Our machine-building customers keep asking for a matched pair of 200 W AC servo motors for two-axis handling units, and we want to make them ourselves: 60,000 pairs a year. One motor carries a timing pulley (22 teeth, S5M, 15 mm belt, belt centre 26.5 mm in front of the mounting face). The other has a bare shaft that goes into the customer's oil-filled gearbox. Both need a holding brake, an oil seal and a 17-bit absolute encoder that keeps its turn count with the power off.

Each gives its 200 W at 3,000 rpm, 1.9 N m peak, and runs up to 5,000 rpm. Our amplifier supplies 200 V three-phase, 1.3 A continuous and 3.9 A peak, plus 24 V for the brake (it can sag by a tenth), and 5 V and a battery for the encoder. The brake must hold 1.3 N m when the power fails. The shaft sees 245 N sideways at its tip and 98 N along it, either way. I want 20,000 hours from the bearings at 3,000 rpm with all that on. Air is up to 40 °C, with the motor on a 250 x 250 x 6 aluminium plate, and the machines get hosed, so IP65.

It mounts on the standard 60 mm flange: four M5 on a 70 circle, pilot 50 h7 and 3 high, plain shaft 14 h6 and 30 long. Motors stand side by side at 70 mm centres. Stay within 140 mm behind the mounting face and 55 mm above the shaft's axis, plugs included. There's often a guard behind, so the three leads (5.8, 4.8 and 6.8 mm across) leave toward the shaft, and they must unplug at the motor. Keep the pair under 3.2 kg without cables. We have casting, moulding, presswork, machining, winding and electronics lines, and suppliers for forging, sintering, extrusion, gears, springs, rubber and plating.

---

Stations are millimetres behind the mounting face.

**What the shaft has to do**

1. 200 W at 3,000 rpm is 200 / 314 = 0.64 N m. The customer wants that speed at the shaft, so the drive is direct, with no reducer.
2. The bearings see 245 N at 30 in front of the flange, 98 N of thrust, and whatever preload I add. The brake must hold twice the rated torque with no power.

**Order along the shaft**

3. From the front: seal, bearing, stator, brake, rear bearing, encoder. A brake ahead of the stator would put nearly 30 mm more between the winding and the plate that cools it.
4. The rear bearing could sit straight behind the winding, at about 58. The span is then 50 and the front bearing takes 245 x 88 / 50 = 431 N. Behind the brake, at 94.1, the span is 86.1 and the load 245 x 124.1 / 86.1 = 353 N.
5. The front bearing is a 6202 (C about 7.65 kN). With 98 N of thrust and up to 54 N of preload, its equivalent load is 0.56 x 353 + 1.84 x 152 = 477 N, so (7650 / 477)³ = 4,100 million turns, or 23,000 h. The shorter span gives about 17,600 h and misses the target.
6. The front bearing locates the shaft, clamped by a screwed retainer. The rear 6000 slides against a wave washer, which takes up heat growth and presses with 48 N/mm x 0.9 = 43 N.
7. The shaft is C45. Its worst section is the 14.6 relief under the front bearing's rear edge: 108 N x 81.6 mm on that diameter gives 29 MPa, before any notch factor. At 0.5, where the 14 h6 ends, 245 N x 30.5 mm gives 28.

**A 60 mm body that leaves the bolts free**

8. A wider, shorter motor would spoil the 70 mm centres, so the body stays 60 square. Each corner is recessed 10 x 10 behind the flange, so a key reaches the M5 bolts from behind. The encoder's platform juts 1.8 into one corner, and the bolt there goes in from the side.
9. The case is a die-cast A380 front bracket, a 6063 stator frame and a die-cast A380 brake housing, clamped by four M3 x 80 screws. The frame has one section throughout, so it is extruded. The joint at 55.5 lies between the power and brake plugs, so each inner lead is connected before the case closes.

**Torque from a 25 mm core**

10. The stator has twelve slots and the rotor ten poles, with one coil a tooth. The magnet is 30 across and 24.8 long, so rated torque asks for 0.64 / (2π x 0.015² x 0.0248) = 18 kPa of shear at its surface, which suits neodymium cooled only through its case.
11. Ten separate magnets would mean 1.2 million to place each year. One ring, magnetised to ten poles, replaces them. It is glued on a laminated core and wrapped in glass tape; the running gap is (31 - 30.3) / 2 = 0.35.
12. Each coil has 94 turns of 0.355 wire and 1.25 ohm, four in series a phase. At 1.3 A the loss is 3 x 1.3² x 5 = 25 W cold and about 35 W hot. I estimate 118 °C in the winding and 125 at its hottest spot, against 130 for its insulation.
13. The 24 coil ends are wrapped on pins and soldered to one printed ring, which replaces hand-joined leads.

**A brake that fails safe**

14. Six springs press with 6 x 4 mm x 5.2 N/mm = 125 N. One rubbing face would hold 0.4 x 125 x 0.019 = 0.95 N m, too little. A disc gripped on both faces holds 1.9 N m, and still 1.3 if friction falls to 0.28.
15. The coil, 1,440 turns in a sintered steel body, must pull the armature across 0.2 mm. I estimate 185 N hot and at 21.6 V, against 131 N from the springs when fully drawn in.
16. The disc slides on a square hub, 20 across, keyed to the shaft. A boss on the disc reaches through the fixed plate and lengthens the engagement from 2.1 to 3.9 mm.

**Reading 17 bits beside a brake magnet**

17. One step is 2π x 12 / 131,072 = 0.0006 mm at the track. A magnetic sensor of that fineness would also read the brake's stray field, so the angle is read by light through a glass disc. Turns need only coarse sensing, so two magnetic latches count them on the battery.
18. A shim under the code hub sets the disc 0.5 from the detector. A moulded ring keeps dust off it.

**Keeping water and oil out**

19. The shaft seal's lip faces outward, against the gearbox, and runs on the 14 h6 itself. A seal for 15, the bearing's size, would need the shaft thickened to 14.95 over the last 4.4 before the mounting face, and leave 14 h6 on only 25.6 of its 30 mm. The seal is 14 x 25 x 4, to suit the bracket's bore, and is moulded to our drawing: 120,000 a year justify a mould of its own. Both case joints have a 1 mm O-ring in a 0.8 deep groove, squeezed by about a fifth. The encoder cover and all plugs are sealed too, and the tapped holes in the case outside its seals are blind.

**Leads**

20. Each receptacle has two screws of its own, so its joint with the case stays sealed when its plug is off. The brake and encoder plugs are turned 21 and 10 degrees, which steers their leads to the side of the plug in front. The earth wire has the longest loop inside, so it parts last. The bare-shaft motor ships with its leads tied back over it.

**How the pieces are made**

- Die-cast, then machined: front bracket, brake housing. Only fits, faces, grooves and holes are cut.
- Extruded: stator frame, and the pulley, whose teeth run straight through.
- Stamped: laminations, retainer, balance rings, armature, brake plate, pulley flanges. Armature and plate are also ground.
- Sintered: magnet body and brake hub, for the coil groove and the square.
- Moulded: encoder cover and holder, coil insulators, brake bobbin, lead bush. The friction disc is pressed hot and faced.
- Turned: shaft, ground on its seats, and encoder hub.
- Cold-headed: brake spacers, ground to length.
- Others: coiled brake springs, two etched circuit boards, a die-cut encoder gasket.
- Bought: bearings, seals, magnets, code disc, connectors, screws, wire.

**Assembly**

1. Press the baked rotor core on the shaft, glue and wrap the magnet, magnetise and balance. The shaft's end takes every pressing force, so none passes through the balls.
2. Fit the front bearing, the bracket with its seal, the retainer, then the wound stator in its frame. A cone held on the shaft's tip leads the seal's lip on. Press on the brake hub.
3. Fill the housing with washer, bearing and brake. Close it with the brake released and the shaft turning slowly, so the disc finds the hub.
4. Fit holder, shim, hub and code disc. Centre the disc under a camera before its glue cures, fit the board, calibrate, and close the cover.
5. Fit the plugs, then the pulley with two set screws.

In service the leads unplug. The brake's gap has no adjustment.

**Check against the brief**

- 200 W at 3,000 rpm, 1.9 N m peak, 5,000 rpm on this amplifier: to be tested.
- 40 °C air: to be tested; 118 °C estimated, 125 at the hottest spot, against 130. There is no thermistor, so the amplifier's overload trip guards the winding.
- Brake 1.3 N m: to be tested; 1.9 calculated. Release at 21.6 V: to be tested.
- 17 bits and turn count: to be tested. The magnetic latches and the board's controller are not drawn, and must be laid out before the board is released.
- 245 N sideways: met. Tripled for the relief's sharp corner, the shaft's 29 MPa becomes 87, against about 250 that C45 stands in reversed bending.
- 98 N of thrust: to be tested. Inward thrust beyond the washer's push is held only by the front bearing's press fit, and reversal may move the code disc by about 0.17. That fit's least grip has to be worked out, and the travel compared with the gap the detector allows.
- Bearings 20,000 h: met, 23,000 h calculated; grease life to be tested.
- IP65 and gearbox oil: to be tested.
- Flange and pilot: met, 60 square with four 5.8 holes on a 70 circle, pilot 50 h7 and 3 high. Shaft: met, 14 h6 for all of its 30 mm. A hub can go on as far as the seal, 3 in front of the mounting face.
- Belt: met, 22 teeth centred at 26.5. The pulley overhangs the shaft's tip by 7.3, and two set screws on a plain shaft must carry 1.9 N m: to be tested.
- 70 mm centres: met, body 60. Length 140: met, 124.8. Height 55: met, 49.
- Leads forward and unpluggable: met, three plugs within 21 degrees of straight ahead, for leads of 5.8, 4.8 and 6.8.
- 3.2 kg: met, 2.86.
- 60,000 pairs a year: line rate to be tested.

Other weak spots: the brake is for holding, since it should still release only until wear opens the gap to about 0.29. How many emergency stops from speed that allows is still to be calculated. It has no hand release, so a stopped axis needs 24 V to be moved. Someone pinned in a power cut would stay pinned, so the manual packed with every pair must call for a battery-backed 24 V in the machine, with 0.33 A for each brake and never below 21.6 V. It is wired to the brake past its relay and the emergency stop contact, with a button that releases it only while held, and is tried on a loaded axis before the machine is used. A hanging load would drop on release, so the manual must have it propped first. The circuit is the customer's to build, and without it the danger stays. I have yet to ask whether they will build it or need a hand release on the brake itself, so this point is open.

design.py (build123d, millimetres) builds the pieces and their assembly, and ends with product, the parts list, where each made piece names the folder of its shop programs. Its other words: bodies: what moves as one, the first standing still; joins: how the copies of a body hold; joints: a tree, each at 0 in the pose drawn; after: joints that move first; flexible: thin and springy; stops: copies that meet at the end of a range; springs: their two ends; cables: drawn only; order: each copy with the way it comes from, and how far; show: about six seconds of the product at work; stands: false if it is held, hung or bolted down; mounted: what a wall, door or bench holds; set: formed after fitting; in_place: wound, tied or threaded where it sits; yearly: how many are made in a year; spec: the ratings, loads, sizes and flows of such a product; drives: what moves each axis; tools: tool points with their payload; tolerances: datums, sizes and fits that matter, by piece. Part 1 of 3:

FILE: design.py
"""Two 200 W AC servo motors with holding brake, oil seal and absolute encoder; the left one carries a timing pulley.

In a motor's own frame z runs rearward from the flange's mounting face, y points to the plugs, and x to the right as seen from the rear.
"""
import math

from build123d import *


# Body section, with a recess for a mounting bolt in each corner
SIZE, LUG_HALF, LUG_R = 60, 20, 1
MOUNT_CIRCLE, MOUNT_HOLE = 70, 5.8
LUG_NEAR, LUG_FAR = 17, 27
QUARTERS = (0, 90, 180, 270)
STOCK, DRAFT, CORE_DRAFT, LONG_DRAFT, CAST_R = 0.5, 1, 2, 0.6, 0.8
LEAD_IN, SPIGOT_PLAY = 0.4, 0.02
CORD, GLAND_W, GLAND_DEPTH = 1, 1.4, 0.8  # O-rings and their grooves

# Stations along the axis
FLANGE_T, BRACKET_END, FRAME_END, NOTCH_Z, HOUSING_END, COVER_END = 7, 17.5, 55.5, 91.5, 100.8, 124.8

# Front bracket
FLANGE_R, PILOT_D, PILOT_H = 4, 50, 3  # pilot 50 h7
FACE_RECESS = (15, 22, 1)  # inner radius, outer radius, depth
SEAL_D, SEAL_W, SEAL_LIP_D = 25, 4, 22
FRONT_BEARING, FRONT_BEARING_Z = (15, 35, 11), 2.5  # 6202
BEARING_RELIEF_D, BEARING_RELIEF = 30, 0.5
FRONT_BOSS_R, BRACKET_ROOM_R, BRACKET_RIB = 21, 24.7, 5.6
FRONT_SPIGOT_H, FRONT_GROOVE_Z = 3.5, 0.9
LUG_CORES = ((-15.9, 25.7, 5, 14), (12.3, 26.7, 3.4, 11))  # x, y, diameter and depth of the holes that thin the lugs
RETAINER_D, RETAINER_BORE, RETAINER_T, RETAINER_SCREW_R, RETAINER_SEAT_D = 48.5, 31, 1.5, 21, 49.1
RETAINER_ANGLES, COUNTERSINK = (30, 150, 270), 4  # flush heads stay 1.8 from the coils
RETAINER_NIP = 0.2  # the outer ring stands proud of its boss, so that the retainer clamps it
RETAINER_Z = FRONT_BEARING_Z + FRONT_BEARING[2]
FRONT_BOSS_Z = RETAINER_Z - RETAINER_NIP
BODY_SCREW_L, COVER_SCREW_L, SPRING_WASHER, BODY_THREAD, RETAINER_THREAD = 80, 8, 0.7, 7.5, 6

# Stator: 12 slots
SLOTS, CORE_D, CORE_BORE, CORE_Z, SHEET, SHEETS = 12, 54, 31, 21.5, 0.5, 50
CORE_L = SHEET * SHEETS
CORE_END = CORE_Z + CORE_L
SHRINK_FIT = 0.09  # the frame grows 0.05 more than the core at 100 C
TOOTH_W, TOOTH_ROOT, YOKE, TIP_END, SLOT_MOUTH = 4.2, 16.9, 24, 16.45, 2
LINER_T, LINER_LIP, CAP_H, CAP_PLAY = 0.25, 15.75, 2, 0.05  # one film lines each slot and stands CAP_H beyond the iron at both ends
INSULATOR_R, INSULATOR_FLAT, RIM_INSIDE, RIM_INSIDE_R, RIM_H = 25, 24.5, 23.4, 24.05, 2.9
GUARD, GUARD_R, GUARD_H, STANDOFF = (1.7, 5.8), 16.45, 2.2, (1.4, 1.2, 1.4)
COIL_FROM, COIL_TO, COIL_GAP, COIL_HEADS = 17.35, 23.3, 0.6, (2.1, 2.7)  # two gaps make the winding needle's lane
WIRE_D, WRAP_D, WRAP_H = 0.355, 1.6, 0.9
TERMINAL_W, TERMINAL_L, TERMINAL_Y, TERMINAL_SOCKET, TERMINAL_HOLE = 0.64, 5.5, 1.7, 0.82, 1.1  # only a square pin's corners bite into its round socket
BOARD_T, COIL_BOARD_D, COIL_BOARD_BORE = 1.2, 44, 18
COIL_BOARD_Z = CORE_END + CAP_H + GUARD_H + STANDOFF[2]
PHASE_R, PHASE_ANGLES, PHASE_HOLE = 20, (135, 105, 75), 0.9  # W, V and U, each over the gap between two coils

# Stator frame
FRAME_L = FRAME_END - BRACKET_END
FRAME_BORE, REAR_SPIGOT_D, REAR_SPIGOT_H, REAR_GROOVE_Z = 50.4, 55, 3.2, 0.6
WINDOW, WINDOW_Y = (13, 5), 3.6  # for the phase leads and the earth lead
BUSH_WALL, BUSH_FLANGE, BUSH_PROUD, BUSH_FIT = 0.5, (13.8, 3.2, 0.5), 0.1, 0.08  # the rubber that lines it
EARTH_AT, EARTH_THREAD, EARTH_LUG_T, EARTH_WASHER_T = (4.6, -3.4), 7, 0.5, 0.4  # on bare metal inside the receptacle's seal, beside the earth pin and 3 from any phase

# Rotor: one ring magnet of 10 poles
POLES, ROTOR_BORE, GLUE_NOTCH = 10, 16, (1.2, 0.4)
MAGNET_D, MAGNET_BORE, MAGNET_L, WRAP_T = 30, 25.2, 24.8, 0.15
GLUE_LINE = 0.1  # leaves the core room to grow on the shaft's knurl and in the curing oven
ROTOR_CORE_D = MAGNET_BORE - 2 * GLUE_LINE
BALANCE_D, BALANCE_T = 29, 2  # a brass ring stops each end of the magnet, and is spotted with a drill on the balancing machine
SEAT_Z, SEAT_END = CORE_Z - BALANCE_T, CORE_END + BALANCE_T

# Shaft
SHAFT_D, SHAFT_OUT, SHAFT_PLAY = 14, 30, 0.01  # 14 h6
COLLAR_D, LAND_D, HUB_SEAT_D, NECK_D, STUB_D, STUB_END = 19, 15, 13, 12, 8, 107.8
SEAL_TRACK_END = 0.5  # the 14 h6 runs on under the seal's lip; from here a cone leads the bearing up to its seat
FRONT_FIT, REAR_FIT, CORE_FIT, HUB_FIT = 0.011, 0.01, 0.04, 0.025  # the front bearing's fit also holds the shaft against inward thrust
KNURL_DEPTH = 0.1  # a light knurl, since the thin rotor core grows with it
KEY, KEY_Z, KEYSEAT_DEPTH, KEYWAY_DEPTH, KEY_PLAY = (3, 6), 60.9, 1.8, 1.4, 0.04  # DIN 6885 A 3 x 3 x 6, under the brake hub
RELIEF_W, RELIEF_DEPTH, STUB_THREAD = 1, 0.2, 7.5
REAR_BEARING, REAR_BEARING_Z = (10, 26, 8), 90.1  # 6000
WASHER_GAP, WASHER_D, WASHER_BORE, WASHER_T, WASHER_WAVES, WASHER_PRELOAD = 1.3, 25.5, 20.5, 0.3, 3, 0.9  # 48 N/mm

# Brake
BRAKE_D, BRAKE_BORE, BRAKE_L, BRAKE_END, BRAKE_TURN = 52, 13, 20, 88, 72
BRAKE_PILOT_D, BRAKE_PILOT_H = 25.8, 1.2
BRAKE_LUG_R, BRAKE_LUG, BRAKE_LUG_HOLE = 17.6, (3.2, 2.8), 2.5  # the lug clocks the brake in the housing
GROOVE_IN, GROOVE_OUT, GROOVE_DEPTH = 12.5, 20, 16.5
SPRING_R, SPACER_R, BRAKE_MOUNT_R = 23, 23.1, 22.2
SPRING_ANGLES, SPACER_ANGLES, BRAKE_MOUNT_ANGLES = (30, 90, 150, 210, 270, 330), (60, 180, 300), (105, 225, 345)
SPRING_D, SPRING_WIRE, SPRING_COILS, SPRING_FREE, SPRING_L, SPRING_HOLE = 4.1, 0.7, 12, 17, 13, 4.4
BRAKE_GAP, ARMATURE_T, DISC_T, PLATE_T = 0.2, 2.8, 4, 1.8
ARMATURE_BORE, NOTCH_W, PLATE_BORE, SPACER_D = 13.5, 4.25, 32.5, 4
DISC_D, LINING_BORE, DISC_WEB, DISC_BOSS, DISC_LEAD = 41.4, 35, 3.4, (31, 2), 0.5
HUB_FLATS, HUB_CORNER, HUB_L, HUB_PLAY, HUB_Z = 20, 2, 6.5, 0.12, 57.5  # 0.9 degrees of backlash
HUB_LEAD, PUNCH_LAND = 0.6, 0.2
LEAD_SLOT, LEAD_CHANNEL, BRAKE_THREAD = (4, 6), (7, 23.4), 7  # the channel's width, and the radius of its floor
BOBBIN_L, BOBBIN_WALL, BOBBIN_PLAY, BOBBIN_FLAT, WINDING_R = 15.9, 0.9, 0.1, 19.5, 19.5
BOBBIN_ROOT_R, BOBBIN_MOUTH_R = 0.5, 1.5  # the wall runs evenly round into each flange, and the mouth leads the bobbin onto the inner pole
POLE_Z = BRAKE_END - BRAKE_L
SPACER_L = BRAKE_GAP + ARMATURE_T + DISC_T
ARMATURE_Z, DISC_Z, PLATE_Z = POLE_Z - BRAKE_GAP - ARMATURE_T, POLE_Z - SPACER_L, POLE_Z - SPACER_L - PLATE_T

# Brake housing
HOUSING_L = HOUSING_END - FRAME_END
HOUSING_ROOM_R, HOUSING_FLOOR, REAR_BOSS_R, SPIGOT_SEAT = 27.1, 42.5, 17, 3.6
BRAKE_ROOM_R, RIB_R, RIB_L, BRAKE_RIB, HOLDER_RIB, HOLDER_RIB_H = 26.4, 21.5, 12.6, 6.6, 4.8, 5
DECK_D, DECK_H, COVER_GROOVE_R, COVER_GROOVE_W = 49.7, 1.6, 26.1, 1.5
SHAFT_HOLE = 16  # lets the press sleeve reach the rear bearing's inner ring
REGISTER_D, REGISTER_W, REGISTER_DEPTH, DOWEL_HOLE = 35, 2, 1, 2.05  # these locate the encoder holder
NOTCH_X, NOTCH_Y, NOTCH_R = 13.2, 21.4, 28.4
BRAKE_PAD, BRAKE_WINDOW, BRAKE_WINDOW_DEPTH = ((-2.4, 0), (19, 0), (18.8, 15), (15.5, 22), (-0.6, 16), (-2.2, 8)), (5, 7), 9.5
COVER_THREAD, HOLDER_THREAD = 6, 5.5
DECK_Z = HOUSING_END + DECK_H

# Encoder
HOLDER_H, HOLDER_FLOOR_Z, HOLDER_WALL, HOLDER_BORE_R, HOLDER_HOLE = 12.5, 4.2, 1.6, 16, 13
HOLDER_ANGLES, HOLDER_SCREW_R, POST_D = (12, 140, 252), 21, 5.4
HOLDER_PILOT, HOLDER_PLAY = (1.2, 0.8), 0.14
HOLDER_ROOT_R, HOLDER_WEB_R = HOLDER_WALL / 2, 0.5  # where the floor and the posts' webs meet the wall
DOWEL_ANGLES, DOWEL_R, DOWEL_D, DOWEL_BOSS, DOWEL_PLAY = (35, 215), 20, 1.8, 3.2, 0.1
TRACK_R, LED_ANGLE, LED_D, LED_BOSS, LED_PAD_R, LED_PITCH, LED_LEAD, LED_HOLE = 12, 282, 4.7, (7.2, 3), 20.5, 2.54, 2.2, 0.8
CODE_HUB_Z, CODE_HUB_D, CODE_HUB_L, CODE_HUB_WEB, CODE_FLANGE = 103.3, 12, 10.5, 1.5, (16, 7, 8.5)
SHIM = (3.05, 6, 0.5)  # chosen from 0.1 to 0.9 in steps of 0.05, to put the disc 0.5 under the detector
CODE_DISC_D, CODE_DISC_BORE, CODE_DISC_T = 30, 10, 1
TURN_MAGNET_D, TURN_MAGNET_T, TURN_SENSOR_R, TURN_SENSOR_ANGLES = 14, 1, 10, (102, 192)
ENCODER_BOARD_D, ENCODER_BOARD_Z = 47, DECK_Z + HOLDER_H
DETECTOR, HEADER, HEADER_AT, HEADER_PITCH = (4, 4, 1.6), (10.75, 4.1, 4.25), (7, 11.5), 1.25

# Encoder cover
COVER_L = COVER_END - HOUSING_END
COVER_D, COVER_WALL, COVER_EDGE = 54.4, 2.2, 1.2
EAR_T, EAR_W, EAR_X, EAR_TOP = 3.2, 6, -16.5, 29.5
PAD_FROM, PAD_TO, PAD_L, PAD_FOOT, PAD_CORNER = -5, 21.8, 22.6, 14, 2
WELL, INSERT_D, INSERT_L, INSERT_HOLES = (9.6, 12.6, 1.5), 3, 3, (7.2, 3.35)
COVER_FLAT, COVER_FLAT_Z = 24.3, 2.5  # keeps the inserts' holes blind
PAD_POCKET, PAD_POCKET_DEPTH = ((10, 26.6), (19.8, 19.3), (19.8, 26.6)), 4

# Plugs: x and height of the seat, station, and turn as seen from above
POWER_AT, BRAKE_AT, ENCODER_AT = (-6.2, 30, 47, 0), (8.9, 32.4, 66.6, -21), (10.2, 28.5, 113.2, -10)
POWER_BASE, POWER_EAR_TOP, POWER_HOOD, POWER_SCREWS = (25.5, 16.5, 5.5), 9.2, (16.2, 12.4, 17), (20.6, 12.2)
BRAKE_BASE, BRAKE_EAR_TOP, BRAKE_HOOD = (18.6, 18.4, 5), 8.5, (11, 13, 15)
BRAKE_HOOD_SCREWS, BRAKE_BASE_SCREWS = ((6.7, 7.3), (-6.7, -7.3)), ((-7.3, 5.7), (7.3, -5.7))
ENCODER_FLANGE, ENCODER_BASE, ENCODER_EAR_TOP, ENCODER_HOOD, ENCODER_SCREWS = (22.4, 17.4, 3), (20.8, 15.8, 6), 15.2, (19.2, 14.2, 17.5), (15.3, 10.2)
POWER_BASE_SCREWS, POWER_SCREW_SEAT = ((-10.5, 1.5), (10.5, -1.5)), 3  # each receptacle has two screws of its own; these lie under the hood
ENCODER_BASE_SCREWS, ENCODER_SCREW_SEAT, HEAD_BORE = ((-ENCODER_SCREWS[0] / 2, 0), (ENCODER_SCREWS[0] / 2, 0)), 3.2, 3.7
POWER_RING, POWER_HOOD_RING, BRAKE_RING, ENCODER_RING = (16.4, 14, 3), (15.2, 10, 2.4), (8.8, 10.6, 3), (9.8, 10.6, 2)  # centre lines
GASKET, GASKET_T, GASKET_ROOM = (20.2, 15.2, 2), 1, 0.3
GROMMET_L, GROMMET_WALL = 6.2, 0.5
PLUG_THREAD, PLUG_RUN_OUT = 3.6, 1.6  # these holes lie outside the seals and stay blind; the run-out is in pitches
POWER_PINS, BRAKE_PINS = [(x, 0) for x in (-4.5, -1.5, 1.5, 4.5)], [(-1.5, 0), (1.5, 0)]
ENCODER_PINS = [(x, y) for y in (2, 0, -2) for x in (-2, 0, 2)]
POWER_SOCKET, BRAKE_SOCKET, ENCODER_SOCKET = (11.6, 4.4), (5.4, 4.4), (6.6, 6.6)
PIN_D, SIGNAL_PIN_D, PIN_TAIL, PIN_TIP, RECEPTACLE_ROOM, SHROUD_H, SHROUD_WALL, SOCKET_H = 1, 0.6, 1.5, 10.5, 3, 2, 0.7, 8.4
POWER_TAIL = 4.2  # the power contacts are crimped, and end inside their cavities
POWER_EXIT, BRAKE_EXIT, ENCODER_EXIT = (10.6, 9.5), (10.1, 10.8), (11, 13.3)  # height of the cable, start of the gland nut
NUT_D, NUT_FLATS, NUT_GRIP, NUT_L, NUT_THREAD = 13.4, 12, 6, 9.2, 10
ENCODER_NUT_D, ENCODER_NUT_L, ENCODER_NUT_THREAD, NUT_RIBS = 14, 8.4, 11, 36
GLAND_THREAD_L, BUSH_L = 4.5, 2.5
POWER_CABLE, BRAKE_CABLE, ENCODER_CABLE = 5.8, 4.8, 6.8

# Timing pulley, 22 teeth S5M for a 15 mm belt
TEETH, PULLEY_D, BELT_FACE, PULLEY_Z = 22, 34.05, 17, -26.5
BELT_PITCH, BELT_TOOTH, FLANK_R, GROOVE_DEEP, TOOTH_TIP, TOOTH_ROOT_R = 5, 3.25, 3.3, 1.77, 0.5, 0.3  # JIS B 1857 groove
RIM_D, RIM_T, RIM_SEAT_D, RIM_PLAY, RIM_FLAT_R, RIM_FLARE = 40, 1, 21.4, 0.1, 17.2, 10
STAKE_D, STAKE_H = 22.4, 1.3
SET_SCREW_ANGLES, SET_SCREW_L, SET_SCREW_SPOT, PULLEY_TURN = (0, 6 * 360 / TEETH), 8, 4.5, 55

RIGHT_AT, RIGHT_TURN = (78.3, 4.2), 2
LYING = Location(Plane((0, 0, SIZE / 2), x_dir=(-1, 0, 0), z_dir=(0, 1, 0)))
MOTORS = (LYING, Pos(*RIGHT_AT) * Rot(Z=RIGHT_TURN) * LYING)

CLEARANCE = {2: 2.2, 2.5: 2.8, 3: 3.4}
PITCH = {2: 0.4, 2.5: 0.45, 3: 0.5, 4: 0.7}
TAP_DRILL = {2: 1.6, 2.5: 2.05, 3: 2.5, 4: 3.3}
UP = (Align.CENTER, Align.CENTER, Align.MIN)
DOWN = (Align.CENTER, Align.CENTER, Align.MAX)


def polar(r, angle):
    return r * math.cos(math.radians(angle)), r * math.sin(math.radians(angle))


def turned_by(point, angle):
    c, s = polar(1, angle)
    return point[0] * c - point[1] * s, point[0] * s + point[1] * c


def lean(height, angle):
    return height * math.tan(math.radians(angle))


def corners(width, length):
    return [(sx * width / 2, sy * length / 2) for sy in (1, -1) for sx in (-1, 1)]


def raised(points, height):
    return [(*p, height) for p in points]


def plug_seat(at, start=0.0):
    """A plug's frame on a piece that begins at station start: z points away from the motor, and the cable leaves toward -y."""
    x, height, station, turn = at
    return Location(Plane((x, height, station - start), x_dir=(-1, 0, 0), z_dir=(0, 1, 0))) * Rot(Z=turn)


BODY_SCREWS = [turned_by((LUG_NEAR, LUG_FAR), a) for a in QUARTERS]
COVER_SCREWS = [turned_by((-LUG_NEAR, LUG_FAR), a) for a in QUARTERS]
MOUNT_HOLES = [polar(MOUNT_CIRCLE / 2, a + 45) for a in QUARTERS]
RETAINER_SCREWS = [polar(RETAINER_SCREW_R, a) for a in RETAINER_ANGLES]
BRAKE_SCREWS = [polar(BRAKE_MOUNT_R, a + BRAKE_TURN) for a in BRAKE_MOUNT_ANGLES]
HOLDER_SCREWS = [polar(HOLDER_SCREW_R, a) for a in HOLDER_ANGLES]
SPACERS = [polar(SPACER_R, a) for a in SPACER_ANGLES]
SPRINGS = [polar(SPRING_R, a) for a in SPRING_ANGLES]
BRAKE_LUG_AT = polar(BRAKE_LUG_R, BRAKE_MOUNT_ANGLES[0])
DOWELS = [polar(DOWEL_R, a) for a in DOWEL_ANGLES]
TOOTH_ANGLES = [k * 360 / SLOTS for k in range(SLOTS)]
TERMINALS = [turned_by((GUARD_R, side * TERMINAL_Y), a) for a in TOOTH_ANGLES for side in (-1, 1)]
PHASE_PADS = [polar(PHASE_R, a) for a in PHASE_ANGLES]
LED_PLACE = Rot(Z=LED_ANGLE) * Pos(TRACK_R, 0)
LED_PADS = [turned_by((LED_PAD_R, side * LED_PITCH / 2), LED_ANGLE) for side in (-1, 1)]


def half_section(points, rounded=(), radius=CAST_R):
    """A face of (radius, z) points, to revolve about z; the rounded ones get that radius."""
    with BuildSketch(Plane.XZ) as section:
        Polygon(*points, align=None)
        if rounded:
            fillet([section.vertices().sort_by_distance(p)[0] for p in rounded], radius)
    return section.sketch


def ring_section(bore, outside, z0, z1):
    return half_section([(bore / 2, z0), (outside / 2, z0), (outside / 2, z1), (bore / 2, z1)])


def drilled_depth(d, thread, run_out=3):
    return thread + run_out * PITCH[d]


def tapped_hole(d, thread, run_out=3):
    """A blind tapped hole below z = 0: the thread at its major diameter, then the tap drill and its point."""
    core, deep = TAP_DRILL[d] / 2, drilled_depth(d, thread, run_out)
    with BuildPart(mode=Mode.PRIVATE) as hole:
        revolve(half_section([(0, 0), (d / 2, 0), (d / 2, -thread), (core, -thread), (core, -deep), (0, -deep - lean(core, 20))]), Axis.Z)
    return hole.part


def body_outline():
    """The square section with its four bolt recesses and eight lugs."""
    radius = polar(MOUNT_CIRCLE / 2, 45)[0] - LUG_HALF
    with BuildSketch() as outline:
        Rectangle(SIZE, SIZE)
        with GridLocations(SIZE + 2 * LUG_HALF, SIZE + 2 * LUG_HALF, 2, 2):
            RectangleRounded(SIZE, SIZE, radius, mode=Mode.SUBTRACT)
        fillet([v for v in outline.vertices() if max(abs(v.X), abs(v.Y)) > SIZE / 2 - 0.01], LUG_R)
    return outline.sketch


def spigot_line(d, root, height, groove):
    """A spigot with its O-ring groove, from the tip down to the root."""
    r, low = (d - SPIGOT_PLAY) / 2, root + groove
    floor = d / 2 - GLAND_DEPTH
    return [(r - LEAD_IN, root + height), (r, root + height - LEAD_IN), (r, low + GLAND_W), (floor, low + GLAND_W), (floor, low), (r, low), (r, root)]


def front_bracket_casting():
    """Parted at the back of the flange, and fed through a skin across the seal's bore."""
    front, back, top = -PILOT_H - STOCK, BRACKET_END + STOCK, BRACKET_END + FRONT_SPIGOT_H + STOCK
    inner, outer, deep = FACE_RECESS
    seal, seat, floor = SEAL_D / 2 - STOCK, FRONT_BEARING[1] / 2 - STOCK, FRONT_BEARING_Z - BEARING_RELIEF - STOCK
    with BuildPart() as casting:
        with BuildSketch(Plane.XY.offset(FLANGE_T)):
            RectangleRounded(SIZE, SIZE, FLANGE_R)
        extrude(amount=-FLANGE_T - STOCK, taper=DRAFT)
        extrude(Plane.XY.offset(FLANGE_T) * body_outline(), amount=back - FLANGE_T, taper=DRAFT)
        for x, y, d, depth in LUG_CORES:
            with Locations([Rot(Z=a) * Pos(x, y, back) for a in QUARTERS]):
                Cone(d / 2 - lean(depth, CORE_DRAFT), d / 2, depth, align=DOWN, mode=Mode.SUBTRACT)
        with Locations([(*p, FLANGE_T) for p in MOUNT_HOLES]):
            Cone(MOUNT_HOLE / 2 - STOCK / 2, MOUNT_HOLE / 2 - STOCK, FLANGE_T + STOCK, align=DOWN, mode=Mode.SUBTRACT)
        revolve(half_section([(0, front), (PILOT_D / 2 + STOCK, front), (PILOT_D / 2 + STOCK + lean(PILOT_H, CORE_DRAFT), -STOCK), (0, -STOCK)]), Axis.Z)
        revolve(half_section([(0, back), (CORE_D / 2 + STOCK, back), (CORE_D / 2 + STOCK - lean(FRONT_SPIGOT_H, CORE_DRAFT), top), (0, top)]), Axis.Z)
        recess = [(inner - STOCK, front), (inner, deep - PILOT_H), (outer, deep - PILOT_H), (outer + STOCK, front)]
        revolve(half_section(recess, recess[1:3]), Axis.Z, mode=Mode.SUBTRACT)
        revolve(half_section([(0, front), (seal + lean(SEAL_W, CORE_DRAFT), front), (seal, floor - 1.5), (0, floor - 1.5)]), Axis.Z, mode=Mode.SUBTRACT)
        room = [(0, floor), (SEAL_LIP_D / 2 - STOCK, floor), (SEAL_LIP_D / 2, FRONT_BEARING_Z + STOCK), (seat - 0.2, FRONT_BEARING_Z + STOCK), (seat + 0.2, RETAINER_Z + STOCK),
                (FRONT_BOSS_R - lean(RETAINER_Z - FRONT_BEARING_Z, CORE_DRAFT), RETAINER_Z + STOCK), (FRONT_BOSS_R, FRONT_BEARING_Z), (BRACKET_ROOM_R, FRONT_BEARING_Z),
                (BRACKET_ROOM_R + lean(top - FRONT_BEARING_Z, CORE_DRAFT), top), (0, top)]
        revolve(half_section(room, [room[1], room[3], *room[6:8]]), Axis.Z, mode=Mode.SUBTRACT)
        with BuildSketch(Plane.XY.offset(FRONT_BEARING_Z)):
            with Locations([Rot(Z=a) * Pos(RETAINER_SCREW_R + 1.5, 0) for a in RETAINER_ANGLES]):
                Rectangle(7, BRACKET_RIB)
        extrude(amount=RETAINER_Z + STOCK - FRONT_BEARING_Z, taper=CORE_DRAFT)
    return casting.part


BRACKET_FRONT_LINE = [(SIZE * 0.75, 0), (PILOT_D / 2, 0), (PILOT_D / 2, LEAD_IN - PILOT_H), (PILOT_D / 2 - LEAD_IN, -PILOT_H)]
BRACKET_SEAL_LINE = [(SEAL_D / 2 + LEAD_IN, -PILOT_H), (SEAL_D / 2, LEAD_IN - PILOT_H), (SEAL_D / 2, SEAL_W - PILOT_H), (SEAL_LIP_D / 2, SEAL_W - PILOT_H)]
BRACKET_BORE_LINE = [(SEAL_LIP_D / 2, FRONT_BEARING_Z - BEARING_RELIEF), (BEARING_RELIEF_D / 2, FRONT_BEARING_Z - BEARING_RELIEF), (BEARING_RELIEF_D / 2, FRONT_BEARING_Z),
                     (FRONT_BEARING[1] / 2, FRONT_BEARING_Z), (FRONT_BEARING[1] / 2, FRONT_BOSS_Z - LEAD_IN), (FRONT_BEARING[1] / 2 + LEAD_IN, FRONT_BOSS_Z),
                     (RETAINER_SEAT_D / 2, FRONT_BOSS_Z), (RETAINER_SEAT_D / 2, BRACKET_END + FRONT_SPIGOT_H)]
BRACKET_SPIGOT_LINE = spigot_line(CORE_D, BRACKET_END, FRONT_SPIGOT_H, FRONT_GROOVE_Z)


def make_front_bracket():
    far, front, back = SIZE * 0.75, -2 * PILOT_H, BRACKET_END + 2 * FRONT_SPIGOT_H
    with BuildPart() as bracket:
        add(front_bracket_casting())
        turned_away = [(0, front), (far, front), *BRACKET_FRONT_LINE, *BRACKET_SEAL_LINE, *BRACKET_BORE_LINE, *BRACKET_SPIGOT_LINE, (far, BRACKET_END), (far, back), (0, back)]
        revolve(half_section(turned_away), Axis.Z, mode=Mode.SUBTRACT)
        with Locations(MOUNT_HOLES):
            Cylinder(MOUNT_HOLE / 2, FLANGE_T, align=UP, mode=Mode.SUBTRACT)
        with Locations([(*p, BRACKET_END) for p in BODY_SCREWS]):
            add(tapped_hole(3, BODY_THREAD), mode=Mode.SUBTRACT)
        with Locations([(*p, FRONT_BOSS_Z) for p in RETAINER_SCREWS]):
            add(tapped_hole(2, RETAINER_THREAD), mode=Mode.SUBTRACT)
    return bracket.part


def make_bearing_retainer():
    with BuildPart() as retainer:
        with BuildSketch():
            Circle(RETAINER_D / 2)
            Circle(RETAINER_BORE / 2, mode=Mode.SUBTRACT)
        extrude(amount=RETAINER_T)
        with Locations(raised(RETAINER_SCREWS, RETAINER_T)):
            CounterSinkHole(CLEARANCE[2] / 2, COUNTERSINK / 2, counter_sink_angle=90)
    return retainer.part


FRAME_BORE_LINE = [(CORE_D / 2 + LEAD_IN, 0), (CORE_D / 2, LEAD_IN), (CORE_D / 2, CORE_END - BRACKET_END), (FRAME_BORE / 2, CORE_END - BRACKET_END)]
FRAME_SPIGOT_LINE = spigot_line(REAR_SPIGOT_D, FRAME_L, REAR_SPIGOT_H, REAR_GROOVE_Z)


def make_stator_frame():
    length, far = FRAME_L + REAR_SPIGOT_H, SIZE * 0.75
    seat = plug_seat(POWER_AT, BRACKET_END)
    with BuildPart() as frame:
        with BuildSketch():
            add(body_outline())
            Circle(FRAME_BORE / 2, mode=Mode.SUBTRACT)
            with Locations(BODY_SCREWS):
                Circle(CLEARANCE[3] / 2, mode=Mode.SUBTRACT)
        extrude(amount=length)
        revolve(half_section([(0, 0), *FRAME_BORE_LINE, (0, CORE_END - BRACKET_END)]), Axis.Z, mode=Mode.SUBTRACT)
        revolve(half_section([*FRAME_SPIGOT_LINE, (far, FRAME_L), (far, length)]), Axis.Z, mode=Mode.SUBTRACT)
        with BuildSketch(Plane(seat)):
            with Locations((0, WINDOW_Y)):
                SlotOverall(*WINDOW)
        extrude(amount=-10, mode=Mode.SUBTRACT)
        with Locations([seat * Pos(*p) for p in POWER_BASE_SCREWS]):
            add(tapped_hole(2, PLUG_THREAD, PLUG_RUN_OUT), mode=Mode.SUBTRACT)
        with Locations(seat * Pos(*EARTH_AT)):
            Cylinder(1, EARTH_THREAD, align=DOWN, mode=Mode.SUBTRACT)
    return frame.part


def make_lead_bush():
    """Lines the frame's window from the plug's seat down to the bore; the receptacle holds it in."""
    with BuildPart() as bush:
        with BuildSketch():
            with Locations((0, WINDOW_Y)):
                SlotOverall(*(size + BUSH_FIT for size in WINDOW))
        extrude(amount=-10)
        with BuildSketch():
            with Locations((0, WINDOW_Y)):
                RectangleRounded(*BUSH_FLANGE[:2], 0.5, align=(Align.CENTER, Align.MAX))
        extrude(amount=BUSH_FLANGE[2])
        with BuildSketch():
            with Locations((0, WINDOW_Y)):
                SlotOverall(*(size - 2 * BUSH_WALL for size in WINDOW))
        extrude(amount=10, both=True, mode=Mode.SUBTRACT)
        with Locations(plug_seat(POWER_AT).inverse()):
            Cylinder(FRAME_BORE / 2 - BUSH_PROUD, FRAME_END, align=UP, mode=Mode.SUBTRACT)
    return bush.part


def housing_casting():
    """Parted at its mouth, and fed through the middle of its end wall."""
    back, seat, floor = HOUSING_L + STOCK, BRAKE_END - FRAME_END - STOCK, REAR_BEARING_Z + REAR_BEARING[2] + WASHER_GAP - FRAME_END - STOCK
    bore, notch = REAR_BEARING[1] / 2 - STOCK, NOTCH_Z - FRAME_END
    with BuildPart() as casting:
        extrude(Plane.XY.offset(-STOCK) * body_outline(), amount=back + STOCK, taper=LONG_DRAFT)
        with BuildSketch(Plane.XZ.offset(-LUG_FAR - 1)):
            Polygon(*[(x, z or -STOCK) for x, z in BRAKE_PAD], align=None)
        extrude(amount=BRAKE_AT[1] + STOCK - LUG_FAR - 1, dir=(0, 1, 0))
        with BuildSketch(Plane.YZ) as pad_draft:
            Polygon((BRAKE_AT[1] + STOCK, -STOCK), (SIZE, -STOCK), (SIZE, notch), (BRAKE_AT[1] + STOCK - lean(notch, LONG_DRAFT), notch), align=None)
        extrude(amount=SIZE / 2, both=True, mode=Mode.SUBTRACT)
        with BuildSketch(Plane.XY.offset(back)):
            with Locations([Rot(Z=a) * Pos(NOTCH_X, NOTCH_Y) for a in QUARTERS]):
                Rectangle(LUG_HALF, LUG_HALF, align=Align.MIN)
            Circle(NOTCH_R, mode=Mode.SUBTRACT)
        extrude(amount=notch - back, taper=DRAFT, mode=Mode.SUBTRACT)
        revolve(half_section([(0, back), (DECK_D / 2 + STOCK, back), (DECK_D / 2 + STOCK - 0.1, back + DECK_H), (0, back + DECK_H)]), Axis.Z)
        room = [(0, -STOCK), (HOUSING_ROOM_R, -STOCK), (HOUSING_ROOM_R - lean(HOUSING_FLOOR, DRAFT), HOUSING_FLOOR), (REAR_BOSS_R, HOUSING_FLOOR),
                (REAR_BOSS_R - lean(HOUSING_FLOOR - seat, CORE_DRAFT), seat), (bore + 0.2, seat), (bore - 0.2, floor), (0, floor)]
        revolve(half_section(room, [*room[2:4], room[6]]), Axis.Z, mode=Mode.SUBTRACT)
        for angles, width, height in (([a + BRAKE_TURN for a in BRAKE_MOUNT_ANGLES], BRAKE_RIB, HOUSING_FLOOR - seat), (HOLDER_ANGLES, HOLDER_RIB, HOLDER_RIB_H)):
            with BuildSketch(Plane.XY.offset(HOUSING_FLOOR)):
                with Locations([Rot(Z=a) * Pos(RIB_R, 0) for a in angles]):
                    Rectangle(RIB_L, width)
            extrude(amount=-height, taper=CORE_DRAFT)
    return casting.part


HOUSING_BORE_LINE = [(r, z - FRAME_END) for r, z in (
    (REAR_SPIGOT_D / 2 + LEAD_IN, FRAME_END), (REAR_SPIGOT_D / 2, FRAME_END + LEAD_IN), (REAR_SPIGOT_D / 2, FRAME_END + SPIGOT_SEAT), (BRAKE_ROOM_R, FRAME_END + SPIGOT_SEAT),
    (BRAKE_ROOM_R, BRAKE_END), (REAR_BEARING[1] / 2 + LEAD_IN, BRAKE_END), (REAR_BEARING[1] / 2, BRAKE_END + LEAD_IN),
    (REAR_BEARING[1] / 2, REAR_BEARING_Z + REAR_BEARING[2] + WASHER_GAP), (SHAFT_HOLE / 2, REAR_BEARING_Z + REAR_BEARING[2] + WASHER_GAP))]
HOUSING_DECK_LINE = [(DECK_D / 2 - LEAD_IN, HOUSING_L + DECK_H), (DECK_D / 2, HOUSING_L + DECK_H - LEAD_IN), (DECK_D / 2, HOUSING_L), (SIZE * 0.75, HOUSING_L)]


def make_brake_housing():
    far, deck = SIZE * 0.75, HOUSING_L + DECK_H
    seat = plug_seat(BRAKE_AT, FRAME_END)
    with BuildPart() as housing:
        add(housing_casting())
        turned_away = [(0, -2), (far, -2), (far, 0), *HOUSING_BORE_LINE, (SHAFT_HOLE / 2, deck), *HOUSING_DECK_LINE, (far, deck + 2), (0, deck + 2)]
        revolve(half_section(turned_away), Axis.Z, mode=Mode.SUBTRACT)
        revolve(ring_section(2 * COVER_GROOVE_R - COVER_GROOVE_W, 2 * COVER_GROOVE_R + COVER_GROOVE_W, HOUSING_L - GLAND_DEPTH, HOUSING_L), Axis.Z, mode=Mode.SUBTRACT)
        revolve(ring_section(REGISTER_D - 2 * REGISTER_W, REGISTER_D, deck - REGISTER_DEPTH, deck), Axis.Z, mode=Mode.SUBTRACT)
        for places, d in ((BODY_SCREWS, 3), (BRAKE_SCREWS, 2.5)):
            with Locations(places):
                Cylinder(CLEARANCE[d] / 2, deck, align=UP, mode=Mode.SUBTRACT)
        with Locations((*turned_by(BRAKE_LUG_AT, BRAKE_TURN), BRAKE_END - FRAME_END)):
            Cylinder(CLEARANCE[3] / 2, BRAKE_LUG_HOLE, align=UP, mode=Mode.SUBTRACT)
        with Locations((*DOWELS[0], deck)):
            Cylinder(DOWEL_HOLE / 2, 2 * REGISTER_DEPTH, align=DOWN, mode=Mode.SUBTRACT)
        with Locations([(*p, HOUSING_L) for p in COVER_SCREWS]):
            add(tapped_hole(2.5, COVER_THREAD), mode=Mode.SUBTRACT)
        with Locations([(*p, deck) for p in HOLDER_SCREWS]):
            add(tapped_hole(2, HOLDER_THREAD), mode=Mode.SUBTRACT)
        with Locations(seat):
            Box(SIZE, SIZE, 2, align=UP, mode=Mode.SUBTRACT)
        with BuildSketch(Plane(seat)):
            SlotOverall(BRAKE_WINDOW[1], BRAKE_WINDOW[0], rotation=90)
        extrude(amount=-BRAKE_WINDOW_DEPTH, mode=Mode.SUBTRACT)
        with Locations([seat * Pos(*p) for p in BRAKE_BASE_SCREWS]):
            add(tapped_hole(2, PLUG_THREAD, PLUG_RUN_OUT), mode=Mode.SUBTRACT)
    return housing.part


def cover_room():
    inside, depth = COVER_D / 2 - COVER_WALL, COVER_L - COVER_WALL
    with BuildPart(mode=Mode.PRIVATE) as room:
        Cone(inside, inside - lean(depth, DRAFT), depth, align=UP)
        fillet(room.edges().filter_by(GeomType.CIRCLE).sort_by(Axis.Z)[-1], 0.6)
        with BuildSketch(Plane.YZ):
            Polygon((COVER_FLAT, COVER_FLAT_Z), (SIZE, COVER_FLAT_Z), (SIZE, COVER_L), (COVER_FLAT - lean(COVER_L - COVER_FLAT_Z, DRAFT), COVER_L), align=None)
        extrude(amount=SIZE / 2, both=True, mode=Mode.SUBTRACT)
    return room.part


def cover_well():
    """What the slide forms below the pad: the well for the leads, two seats for inserts, and four holes that thin the pad."""
    seat = plug_seat(ENCODER_AT, HOUSING_END)
    with BuildPart(mode=Mode.PRIVATE) as well:
        with BuildSketch():
            RectangleRounded(*WELL)
        extrude(amount=-15, taper=DRAFT)
        for place, depth in zip([*ENCODER_BASE_SCREWS, *corners(*ENCODER_SCREWS)], 3 * INSERT_HOLES):
            with Locations(place):
                Cone(INSERT_D / 2 - 0.1 - lean(depth, DRAFT), INSERT_D / 2 - 0.1, depth, align=DOWN)
        with Locations(*ENCODER_BASE_SCREWS):
            Cylinder(INSERT_D / 2, INSERT_L, align=DOWN)
    return seat * well.part


def pad_corner():
    """What the slide rounds off the pad's front corner, down to the cover's barrel."""
    with BuildPart(mode=Mode.PRIVATE) as corner:
        with BuildSketch(Plane.XZ.offset(-ENCODER_AT[1])):
            with Locations((PAD_FROM + PAD_CORNER, PAD_CORNER)):
                Rectangle(PAD_CORNER + 1, PAD_CORNER, align=Align.MAX)
                Circle(PAD_CORNER - 0.1, mode=Mode.SUBTRACT)
        extrude(amount=4)
        Cone(COVER_D / 2, COVER_D / 2 - lean(COVER_L, DRAFT), COVER_L, align=UP, mode=Mode.SUBTRACT)
    return corner.part


def make_encoder_cover():
    with BuildPart() as cover:
        Cone(COVER_D / 2, COVER_D / 2 - lean(COVER_L, DRAFT), COVER_L, align=UP)
        fillet(cover.edges().filter_by(GeomType.CIRCLE).sort_by(Axis.Z)[-1], COVER_EDGE)
        with BuildSketch():
            with Locations((PAD_FROM, PAD_FOOT)):
                Rectangle(PAD_TO - PAD_FROM, SIZE / 2 - PAD_FOOT, align=Align.MIN)
        extrude(amount=PAD_L, taper=DRAFT)
        with Locations(plug_seat(ENCODER_AT, HOUSING_END)):
            Box(SIZE, SIZE, 4, align=UP, mode=Mode.SUBTRACT)
        with BuildSketch():
            with Locations([Rot(Z=a) * Pos(EAR_X, EAR_TOP) for a in QUARTERS]):
                RectangleRounded(EAR_W, 13, LUG_R, align=(Align.CENTER, Align.MAX))
        extrude(amount=EAR_T, taper=DRAFT)
        with BuildSketch() as pocket:
            Polygon(*PAD_POCKET, align=None)
            fillet(pocket.vertices(), 0.8)
        extrude(amount=PAD_POCKET_DEPTH, taper=DRAFT, mode=Mode.SUBTRACT)
        add(cover_room(), mode=Mode.SUBTRACT)
        add(cover_well(), mode=Mode.SUBTRACT)
        add(pad_corner(), mode=Mode.SUBTRACT)
        with Locations(COVER_SCREWS):
            Cylinder(CLEARANCE[2.5] / 2, EAR_T, align=UP, mode=Mode.SUBTRACT)
    return cover.part


def make_encoder_gasket():
    with BuildPart() as gasket:
        with BuildSketch():
            RectangleRounded(*GASKET)
            RectangleRounded(*lead_room(ENCODER_RING), mode=Mode.SUBTRACT)
            with Locations(*ENCODER_BASE_SCREWS):
                Circle(CLEARANCE[2] / 2, mode=Mode.SUBTRACT)
        extrude(amount=GASKET_T)
    return gasket.part


def slot_outline():
    """One slot, centred on +x, from one side of its mouth round to the other."""
    half = 180 / SLOTS
    side = [(TIP_END, -SLOT_MOUTH / 2), turned_by((TOOTH_ROOT, TOOTH_W / 2), -half), turned_by((YOKE, TOOTH_W / 2), -half)]
    return [*side, (YOKE / polar(1, half)[0], 0), *[(x, -y) for x, y in reversed(side)]]


SLOT_PLACES = [Rot(Z=a + 180 / SLOTS) for a in TOOTH_ANGLES]


def make_stator_lamination():
    with BuildPart() as lamination:
        with BuildSketch():
            Circle((CORE_D + SHRINK_FIT) / 2)
            Circle(CORE_BORE / 2, mode=Mode.SUBTRACT)
            with Locations(SLOT_PLACES):
                Polygon(*slot_outline(), align=None, mode=Mode.SUBTRACT)
            with Locations([place * Pos(CORE_BORE / 2, 0) for place in SLOT_PLACES]):
                Rectangle(2 * (TIP_END - CORE_BORE / 2) + 0.2, SLOT_MOUTH, mode=Mode.SUBTRACT)
        extrude(amount=SHEET)
    return lamination.part


def make_slot_liner():
    """Film creased to the slot on +x, with lips that cover the tooth tips; z = 0 at the core's front."""
    with BuildPart() as liner:
        with BuildSketch(Plane.XY.offset(-CAP_H)):
            Polygon((CORE_BORE / 2 - 1, -SLOT_MOUTH / 2), *slot_outline(), (CORE_BORE / 2 - 1, SLOT_MOUTH / 2), align=None)
            offset(amount=-LINER_T, kind=Kind.INTERSECTION, mode=Mode.SUBTRACT)
            Rectangle(2 * LINER_LIP, 2 * SLOT_MOUTH, mode=Mode.SUBTRACT)
        extrude(amount=CORE_L + 2 * CAP_H)
    return liner.part


def make_stator_insulator():
    """Twelve caps stand on the teeth, between the liners' ends. A rim joins them, and each has a guard with two sockets for terminal pins and a standoff for the board."""
    inside, flank = GUARD_R - GUARD[0] / 2, TOOTH_W / 2 - CAP_PLAY
    side = [(inside, GUARD[1] / 2), (inside + 0.75, GUARD[1] / 2), (TOOTH_ROOT - CAP_PLAY, flank), (INSULATOR_FLAT, flank)]
    with BuildSketch() as bore:
        Circle(RIM_INSIDE_R)
        RegularPolygon(RIM_INSIDE, SLOTS, major_radius=False, rotation=180 / SLOTS, mode=Mode.INTERSECT)
    with BuildPart() as insulator:
        with BuildSketch(Plane.XY.offset(CAP_H)):
            Circle(INSULATOR_R)
            RegularPolygon(INSULATOR_FLAT, SLOTS, major_radius=False, rotation=180 / SLOTS, mode=Mode.INTERSECT)
            add(bore.sketch, mode=Mode.SUBTRACT)
        extrude(amount=RIM_H)
        with BuildSketch():
            with PolarLocations(0, SLOTS):
                Polygon(*[(x, -y) for x, y in side], *reversed(side), align=None)
        extrude(amount=CAP_H)
        for size, start, height in ((GUARD, CAP_H, GUARD_H), (STANDOFF[:2], CAP_H + GUARD_H, STANDOFF[2])):
            with BuildSketch(Plane.XY.offset(start)):
                with PolarLocations(GUARD_R, SLOTS):
                    Rectangle(*size)
            extrude(amount=height, taper=DRAFT)
        with Locations(raised(TERMINALS, CAP_H)):
            Cylinder(TERMINAL_SOCKET / 2, GUARD_H, align=UP, mode=Mode.SUBTRACT)
    return insulator.part


def make_stator_coil():
    """94 turns round the tooth on +x, with each end wrapped round a terminal pin; z = 0 at the core's front."""
    bed = CORE_L + 2 * CAP_H
    with BuildPart() as coil:
        for x, head in zip((COIL_FROM, COIL_TO), COIL_HEADS):
            half = lean(x, 180 / SLOTS) - COIL_GAP
            with BuildSketch(Plane.YZ.offset(x)):
                with Locations((0, CORE_L / 2)):
                    RectangleRounded(2 * half, bed + 2 * head, head)
        loft(ruled=True)
        with Locations((COIL_FROM, 0, CORE_L / 2)):
            Box(YOKE, TOOTH_W + 2 * LINER_T, bed, mode=Mode.SUBTRACT)
        with Locations(raised(TERMINALS[:2], CORE_L + CAP_H + GUARD_H)):
            Box(COIL_TO - GUARD_R - 2, WIRE_D, WIRE_D, align=(Align.MIN, Align.CENTER, Align.MIN))
            Cylinder(WRAP_D / 2, WRAP_H, align=UP)
            Cylinder(TERMINAL_W / math.sqrt(2) + 0.01, WRAP_H, align=UP, mode=Mode.SUBTRACT)
    return coil.part


def make_terminal_pin():
    with BuildPart() as pin:
        Box(TERMINAL_W, TERMINAL_W, TERMINAL_L, align=UP)
        chamfer(pin.edges().filter_by(Axis.Z, reverse=True), 0.2)
    return pin.part


def make_coil_board():
    with BuildPart() as board:
        with BuildSketch():
            Circle(COIL_BOARD_D / 2)
            Circle(COIL_BOARD_BORE / 2, mode=Mode.SUBTRACT)
            with Locations(TERMINALS):
                Circle(TERMINAL_HOLE / 2, mode=Mode.SUBTRACT)
            with Locations(PHASE_PADS):
                Circle(PHASE_HOLE / 2, mode=Mode.SUBTRACT)
        extrude(amount=BOARD_T)
    return board.part


def shaft_line(stock=0.0, reliefs=True):
    """The shaft's outline from its tip to its stub; stock is left on the ground diameters."""
    def relief(r, z0, z1):
        return [(r + stock, z0), (r - RELIEF_DEPTH, z0), (r - RELIEF_DEPTH, z1)] if reliefs else [(r + stock, z1)]

    out, front, hub, rear, stub = (d / 2 for d in (SHAFT_D - SHAFT_PLAY, FRONT_BEARING[0] + FRONT_FIT, HUB_SEAT_D + HUB_FIT, REAR_BEARING[0] + REAR_FIT, STUB_D - SHAFT_PLAY))
    core, rear_end = (ROTOR_BORE + CORE_FIT) / 2, REAR_BEARING_Z + REAR_BEARING[2] + 0.5
    return [(out - 0.5, -SHAFT_OUT), (out + stock, 0.5 + stock - SHAFT_OUT), (out + stock, SEAL_TRACK_END), (front + stock, FRONT_BEARING_Z),
            *relief(front, RETAINER_Z - RELIEF_W, RETAINER_Z), (COLLAR_D / 2, RETAINER_Z), (COLLAR_D / 2, SEAT_Z),
            (core, SEAT_Z), (core, SEAT_END), (LAND_D / 2, SEAT_END + 1.5), (LAND_D / 2, HUB_Z),
            *relief(hub, HUB_Z + RELIEF_W, HUB_Z)[::-1], (hub + stock, HUB_Z + HUB_L), (NECK_D / 2, HUB_Z + HUB_L + 1.5), (NECK_D / 2, REAR_BEARING_Z),
            *relief(rear, REAR_BEARING_Z + RELIEF_W, REAR_BEARING_Z)[::-1], (rear + stock, rear_end - 0.5), (rear - 0.5, rear_end),
            *relief(stub, rear_end + RELIEF_W, rear_end)[::-1], (stub + stock, STUB_END - LEAD_IN - stock), (stub - LEAD_IN, STUB_END)]


KEY_PLACE = Location(Plane((0, HUB_SEAT_D / 2 - KEYSEAT_DEPTH, KEY_Z), x_dir=(0, 0, 1), z_dir=(0, 1, 0)))


def make_shaft():
    with BuildPart() as shaft:
        revolve(half_section([(0, -SHAFT_OUT), *shaft_line(), (0, STUB_END)]), Axis.Z)
        with Locations((0, 0, STUB_END)):
            add(tapped_hole(3, STUB_THREAD), mode=Mode.SUBTRACT)
        with BuildSketch(Plane(KEY_PLACE)):
            SlotOverall(KEY[1], KEY[0])
        extrude(amount=KEY[0], mode=Mode.SUBTRACT)
    return shaft.part


def make_hub_key():
    with BuildPart() as key:
        with BuildSketch():
            SlotOverall(KEY[1], KEY[0])
        extrude(amount=KEY[0])
    return key.part


def make_balance_ring():
    return ring(ROTOR_BORE, BALANCE_D, BALANCE_T)


def make_rotor_lamination():
    with BuildPart() as lamination:
        with BuildSketch():
            Circle(ROTOR_CORE_D / 2)
            with PolarLocations(ROTOR_CORE_D / 2, POLES):
                Rectangle(2 * GLUE_NOTCH[1], GLUE_NOTCH[0], mode=Mode.SUBTRACT)
            Circle(ROTOR_BORE / 2, mode=Mode.SUBTRACT)
        extrude(amount=SHEET)
    return lamination.part


def ring(bore, outside, length, edge=0.0):
    with BuildPart() as piece:
        revolve(ring_section(bore, outside, 0, length), Axis.Z)
        if edge:
            chamfer(piece.edges().filter_by(GeomType.CIRCLE), edge)
    return piece.part


def make_rotor_magnet():
    return ring(MAGNET_BORE, MAGNET_D, MAGNET_L, 0.3)


def make_rotor_wrap():
    return ring(MAGNET_D, MAGNET_D + 2 * WRAP_T, MAGNET_L)


def bearing_ring(sizes, outer):
    """The inner ring with its raceway, or the outer ring with its shields and its balls, which are drawn as one torus."""
    bore, outside, width = sizes
    land, race, ball = bore + 0.32 * (outside - bore), (bore + outside) / 4, 0.15 * (outside - bore)
    with BuildPart() as piece:
        if outer:
            revolve(ring_section(land + 0.5, outside, 0, width), Axis.Z)
            chamfer(piece.edges().filter_by(GeomType.CIRCLE).group_by(SortBy.RADIUS)[-1], 0.3)
            for z in (0, width - 0.4):
                revolve(ring_section(land, outside - 0.28 * (outside - bore), z, z + 0.4), Axis.Z, mode=Mode.SUBTRACT)
        else:
            revolve(ring_section(bore, land, 0, width), Axis.Z)
            chamfer(piece.edges().filter_by(GeomType.CIRCLE).group_by(SortBy.RADIUS)[0], 0.3)
        with Locations((0, 0, width / 2)):
            Torus(race, ball if outer else ball + 0.04, mode=Mode.ADD if outer else Mode.SUBTRACT)
    return piece.part

def make_oil_seal():
    """Its lip and garter spring face the outside, to keep a gearbox's oil out."""
    lip, rim = SHAFT_D / 2, SEAL_D / 2
    with BuildPart() as seal:
        revolve(half_section([(rim - 1.2, 0), (rim, 0), (rim, SEAL_W - 0.4), (rim - 0.4, SEAL_W), (lip + 0.6, SEAL_W), (lip + 0.6, 2.2), (lip - 0.1, 1), (lip + 0.5, 0.4),
                              (lip + 1.9, 0.4), (lip + 1.9, SEAL_W - 1.2), (rim - 1.2, SEAL_W - 1.2)]), Axis.Z)
    return seal.part


def make_wave_washer():
    """Drawn at its free height, since it presses on both sides."""
    swing = (WASHER_GAP + WASHER_PRELOAD - WASHER_T) / 2

    def wave(d, start):
        return Edge.make_spline([(*polar(d / 2, a), swing * (1 + polar(1, WASHER_WAVES * a)[0])) for a in range(start, start + 181, 5)])

    with BuildPart() as washer:
        for start in (0, 180):
            add(Solid.extrude(Face.make_surface_from_curves(wave(WASHER_BORE, start), wave(WASHER_D, start)), (0, 0, WASHER_T)))
    return washer.part


def o_ring(centre_r):
    """Stretched a little, to lie in the middle of its groove."""
    with BuildPart() as seal:
        Torus(centre_r, CORD / 2)
    return seal.part


def magnet_body_outline():
    """The channel in the rim takes the coil's leads past the housing's wall, and holds their slack."""
    with BuildSketch() as outline:
        Circle(BRAKE_D / 2)
        with Locations((LEAD_CHANNEL[1], 0)):
            RectangleRounded(LEAD_CHANNEL[0], LEAD_CHANNEL[0], 1, align=(Align.MIN, Align.CENTER), mode=Mode.SUBTRACT)
    return outline.sketch


def magnet_body_blank():
    """As pressed, with the pole faces at z = 0."""
    with BuildPart() as blank:
        extrude(magnet_body_outline(), amount=BRAKE_L)
        with Locations((0, 0, BRAKE_L)):
            Cylinder(BRAKE_PILOT_D / 2, BRAKE_PILOT_H, align=UP)
        with Locations((*BRAKE_LUG_AT, BRAKE_L)):
            Cone(BRAKE_LUG[0] / 2, BRAKE_LUG[1] / 2, BRAKE_PILOT_H, align=UP)
        revolve(ring_section(2 * GROOVE_IN, 2 * GROOVE_OUT, 0, GROOVE_DEPTH), Axis.Z, mode=Mode.SUBTRACT)
        Cylinder(BRAKE_BORE / 2, BRAKE_L + BRAKE_PILOT_H, align=UP, mode=Mode.SUBTRACT)
    return blank.part


def make_brake_magnet_body():
    with BuildPart() as body:
        add(magnet_body_blank())
        with Locations(SPRINGS):
            Cylinder(SPRING_HOLE / 2, SPRING_L - BRAKE_GAP, align=UP, mode=Mode.SUBTRACT)
        with Locations([Pos(*p) * Rot(X=180) for p in SPACERS]):
            add(tapped_hole(2, BRAKE_THREAD - 1), mode=Mode.SUBTRACT)
        with Locations([(*polar(BRAKE_MOUNT_R, a), BRAKE_L) for a in BRAKE_MOUNT_ANGLES]):
            add(tapped_hole(2.5, BRAKE_THREAD), mode=Mode.SUBTRACT)
        with Locations((SPACER_R, 0)):
            Box(10, *LEAD_SLOT, align=UP, mode=Mode.SUBTRACT)
    return body.part


BOBBIN_IN, BOBBIN_OUT = GROOVE_IN + BOBBIN_PLAY, GROOVE_OUT - BOBBIN_PLAY
BOBBIN_MOUTH, BOBBIN_TUBE = BOBBIN_IN + lean(BOBBIN_L / 2, LONG_DRAFT), BOBBIN_IN + BOBBIN_WALL + 0.1
BOBBIN_BED = [(BOBBIN_OUT, BOBBIN_WALL), (BOBBIN_TUBE, BOBBIN_WALL + 0.1), (BOBBIN_TUBE, BOBBIN_L - BOBBIN_WALL - 0.1), (BOBBIN_OUT, BOBBIN_L - BOBBIN_WALL)]


def make_brake_bobbin():
    with BuildPart() as bobbin:
        with BuildSketch(Plane.XZ) as section:
            Polygon((BOBBIN_MOUTH, 0), (BOBBIN_OUT, 0), *BOBBIN_BED, (BOBBIN_OUT, BOBBIN_L), (BOBBIN_MOUTH, BOBBIN_L), (BOBBIN_IN, BOBBIN_L / 2), align=None)
            for r, radius in ((BOBBIN_TUBE, BOBBIN_ROOT_R), (BOBBIN_MOUTH, BOBBIN_MOUTH_R)):
                fillet([v for v in section.vertices() if abs(v.X - r) < 0.001], radius)
        revolve(axis=Axis.Z)
        split(bisect_by=Plane.XZ.offset(-BOBBIN_FLAT))  # a flat for the gate
    return bobbin.part


def make_brake_coil():
    with BuildPart() as coil:
        revolve(ring_section(2 * BOBBIN_TUBE, 2 * WINDING_R, BOBBIN_BED[1][1], BOBBIN_BED[2][1]), Axis.Z)
        fillet(coil.edges().filter_by(GeomType.CIRCLE).group_by(SortBy.RADIUS)[0], BOBBIN_ROOT_R)
    return coil.part


def make_brake_spring():
    return ring(SPRING_D - 2 * SPRING_WIRE, SPRING_D, SPRING_L)


def make_brake_armature():
    """Three notches ride on the spacers and take the braking torque."""
    with BuildPart() as armature:
        with BuildSketch():
            Circle(BRAKE_D / 2)
            Circle(ARMATURE_BORE / 2, mode=Mode.SUBTRACT)
            with Locations([Rot(Z=a) * Pos(SPACER_R + NOTCH_W, 0) for a in SPACER_ANGLES]):
                SlotCenterToCenter(2 * NOTCH_W, NOTCH_W, mode=Mode.SUBTRACT)
        extrude(amount=ARMATURE_T)
    return armature.part


def drive_square(flats, z):
    """The square by which the hub drives the disc, with a corner over the key; its corners keep their centres."""
    with BuildSketch(Plane.XY.offset(z)) as square:
        RectangleRounded(flats, flats, HUB_CORNER + (flats - HUB_FLATS) / 2, rotation=45)
    return square.sketch


def friction_disc_blank(stock=0.0):
    """As moulded, with stock on both linings: their thickness sets the brake's gap. The boss reaches through the plate to meet the hub."""
    step, (boss_d, boss_h), hole = (DISC_T - DISC_WEB) / 2, DISC_BOSS, HUB_FLATS + HUB_PLAY
    lining = [(LINING_BORE / 2 - step, step), (LINING_BORE / 2 + stock, -stock), (DISC_D / 2 - 0.1, -stock)]
    with BuildPart() as disc:
        revolve(half_section([(0, -boss_h), (boss_d / 2 - 0.2, -boss_h), (boss_d / 2, step), *lining, (DISC_D / 2, DISC_T / 2),
                              *[(r, DISC_T - z) for r, z in reversed(lining)], (0, DISC_T - step)]), Axis.Z)
        squares = [(hole + 2 * lean(abs(z - DISC_T / 2), LONG_DRAFT) + 2 * lead, z) for z, lead in ((-boss_h, DISC_LEAD), (DISC_LEAD - boss_h, 0), (DISC_T / 2, 0), (DISC_T, 0))]
        loft([drive_square(*square) for square in squares], ruled=True, mode=Mode.SUBTRACT)
    return disc.part


def make_friction_disc():
    return friction_disc_blank()


def hub_hole(bore):
    with BuildSketch() as hole:
        Circle(bore / 2)
        Rectangle(KEY[0] + KEY_PLAY, HUB_SEAT_D / 2 + KEYWAY_DEPTH, align=(Align.CENTER, Align.MIN))
    return hole.sketch


def brake_hub_blank(bore):
    """Both ends are alike, with a lead-in for the disc and one for the shaft."""
    root = HUB_FLATS - 2 * PUNCH_LAND
    with BuildPart() as hub:
        extrude(drive_square(HUB_FLATS, HUB_LEAD), amount=HUB_L - 2 * HUB_LEAD)
        for start, end in ((HUB_LEAD, 0), (HUB_L - HUB_LEAD, HUB_L)):
            loft([drive_square(root, start), drive_square(root - 2 * HUB_LEAD, end)], ruled=True)
        extrude(hub_hole(bore), amount=HUB_L, mode=Mode.SUBTRACT)
        for z, inward in ((0, LEAD_IN), (HUB_L, -LEAD_IN)):
            revolve(half_section([(0, z), (HUB_SEAT_D / 2 + LEAD_IN, z), (HUB_SEAT_D / 2, z + inward), (0, z + inward)]), Axis.Z, mode=Mode.SUBTRACT)
    return hub.part


def make_brake_hub():
    return brake_hub_blank(HUB_SEAT_D)


def make_brake_plate():
    with BuildPart() as plate:
        with BuildSketch():
            Circle(BRAKE_D / 2)
            Circle(PLATE_BORE / 2, mode=Mode.SUBTRACT)
            with Locations(SPACERS):
                Circle(CLEARANCE[2] / 2, mode=Mode.SUBTRACT)
        extrude(amount=PLATE_T)
    return plate.part


def make_brake_spacer():
    return ring(CLEARANCE[2], SPACER_D, SPACER_L)
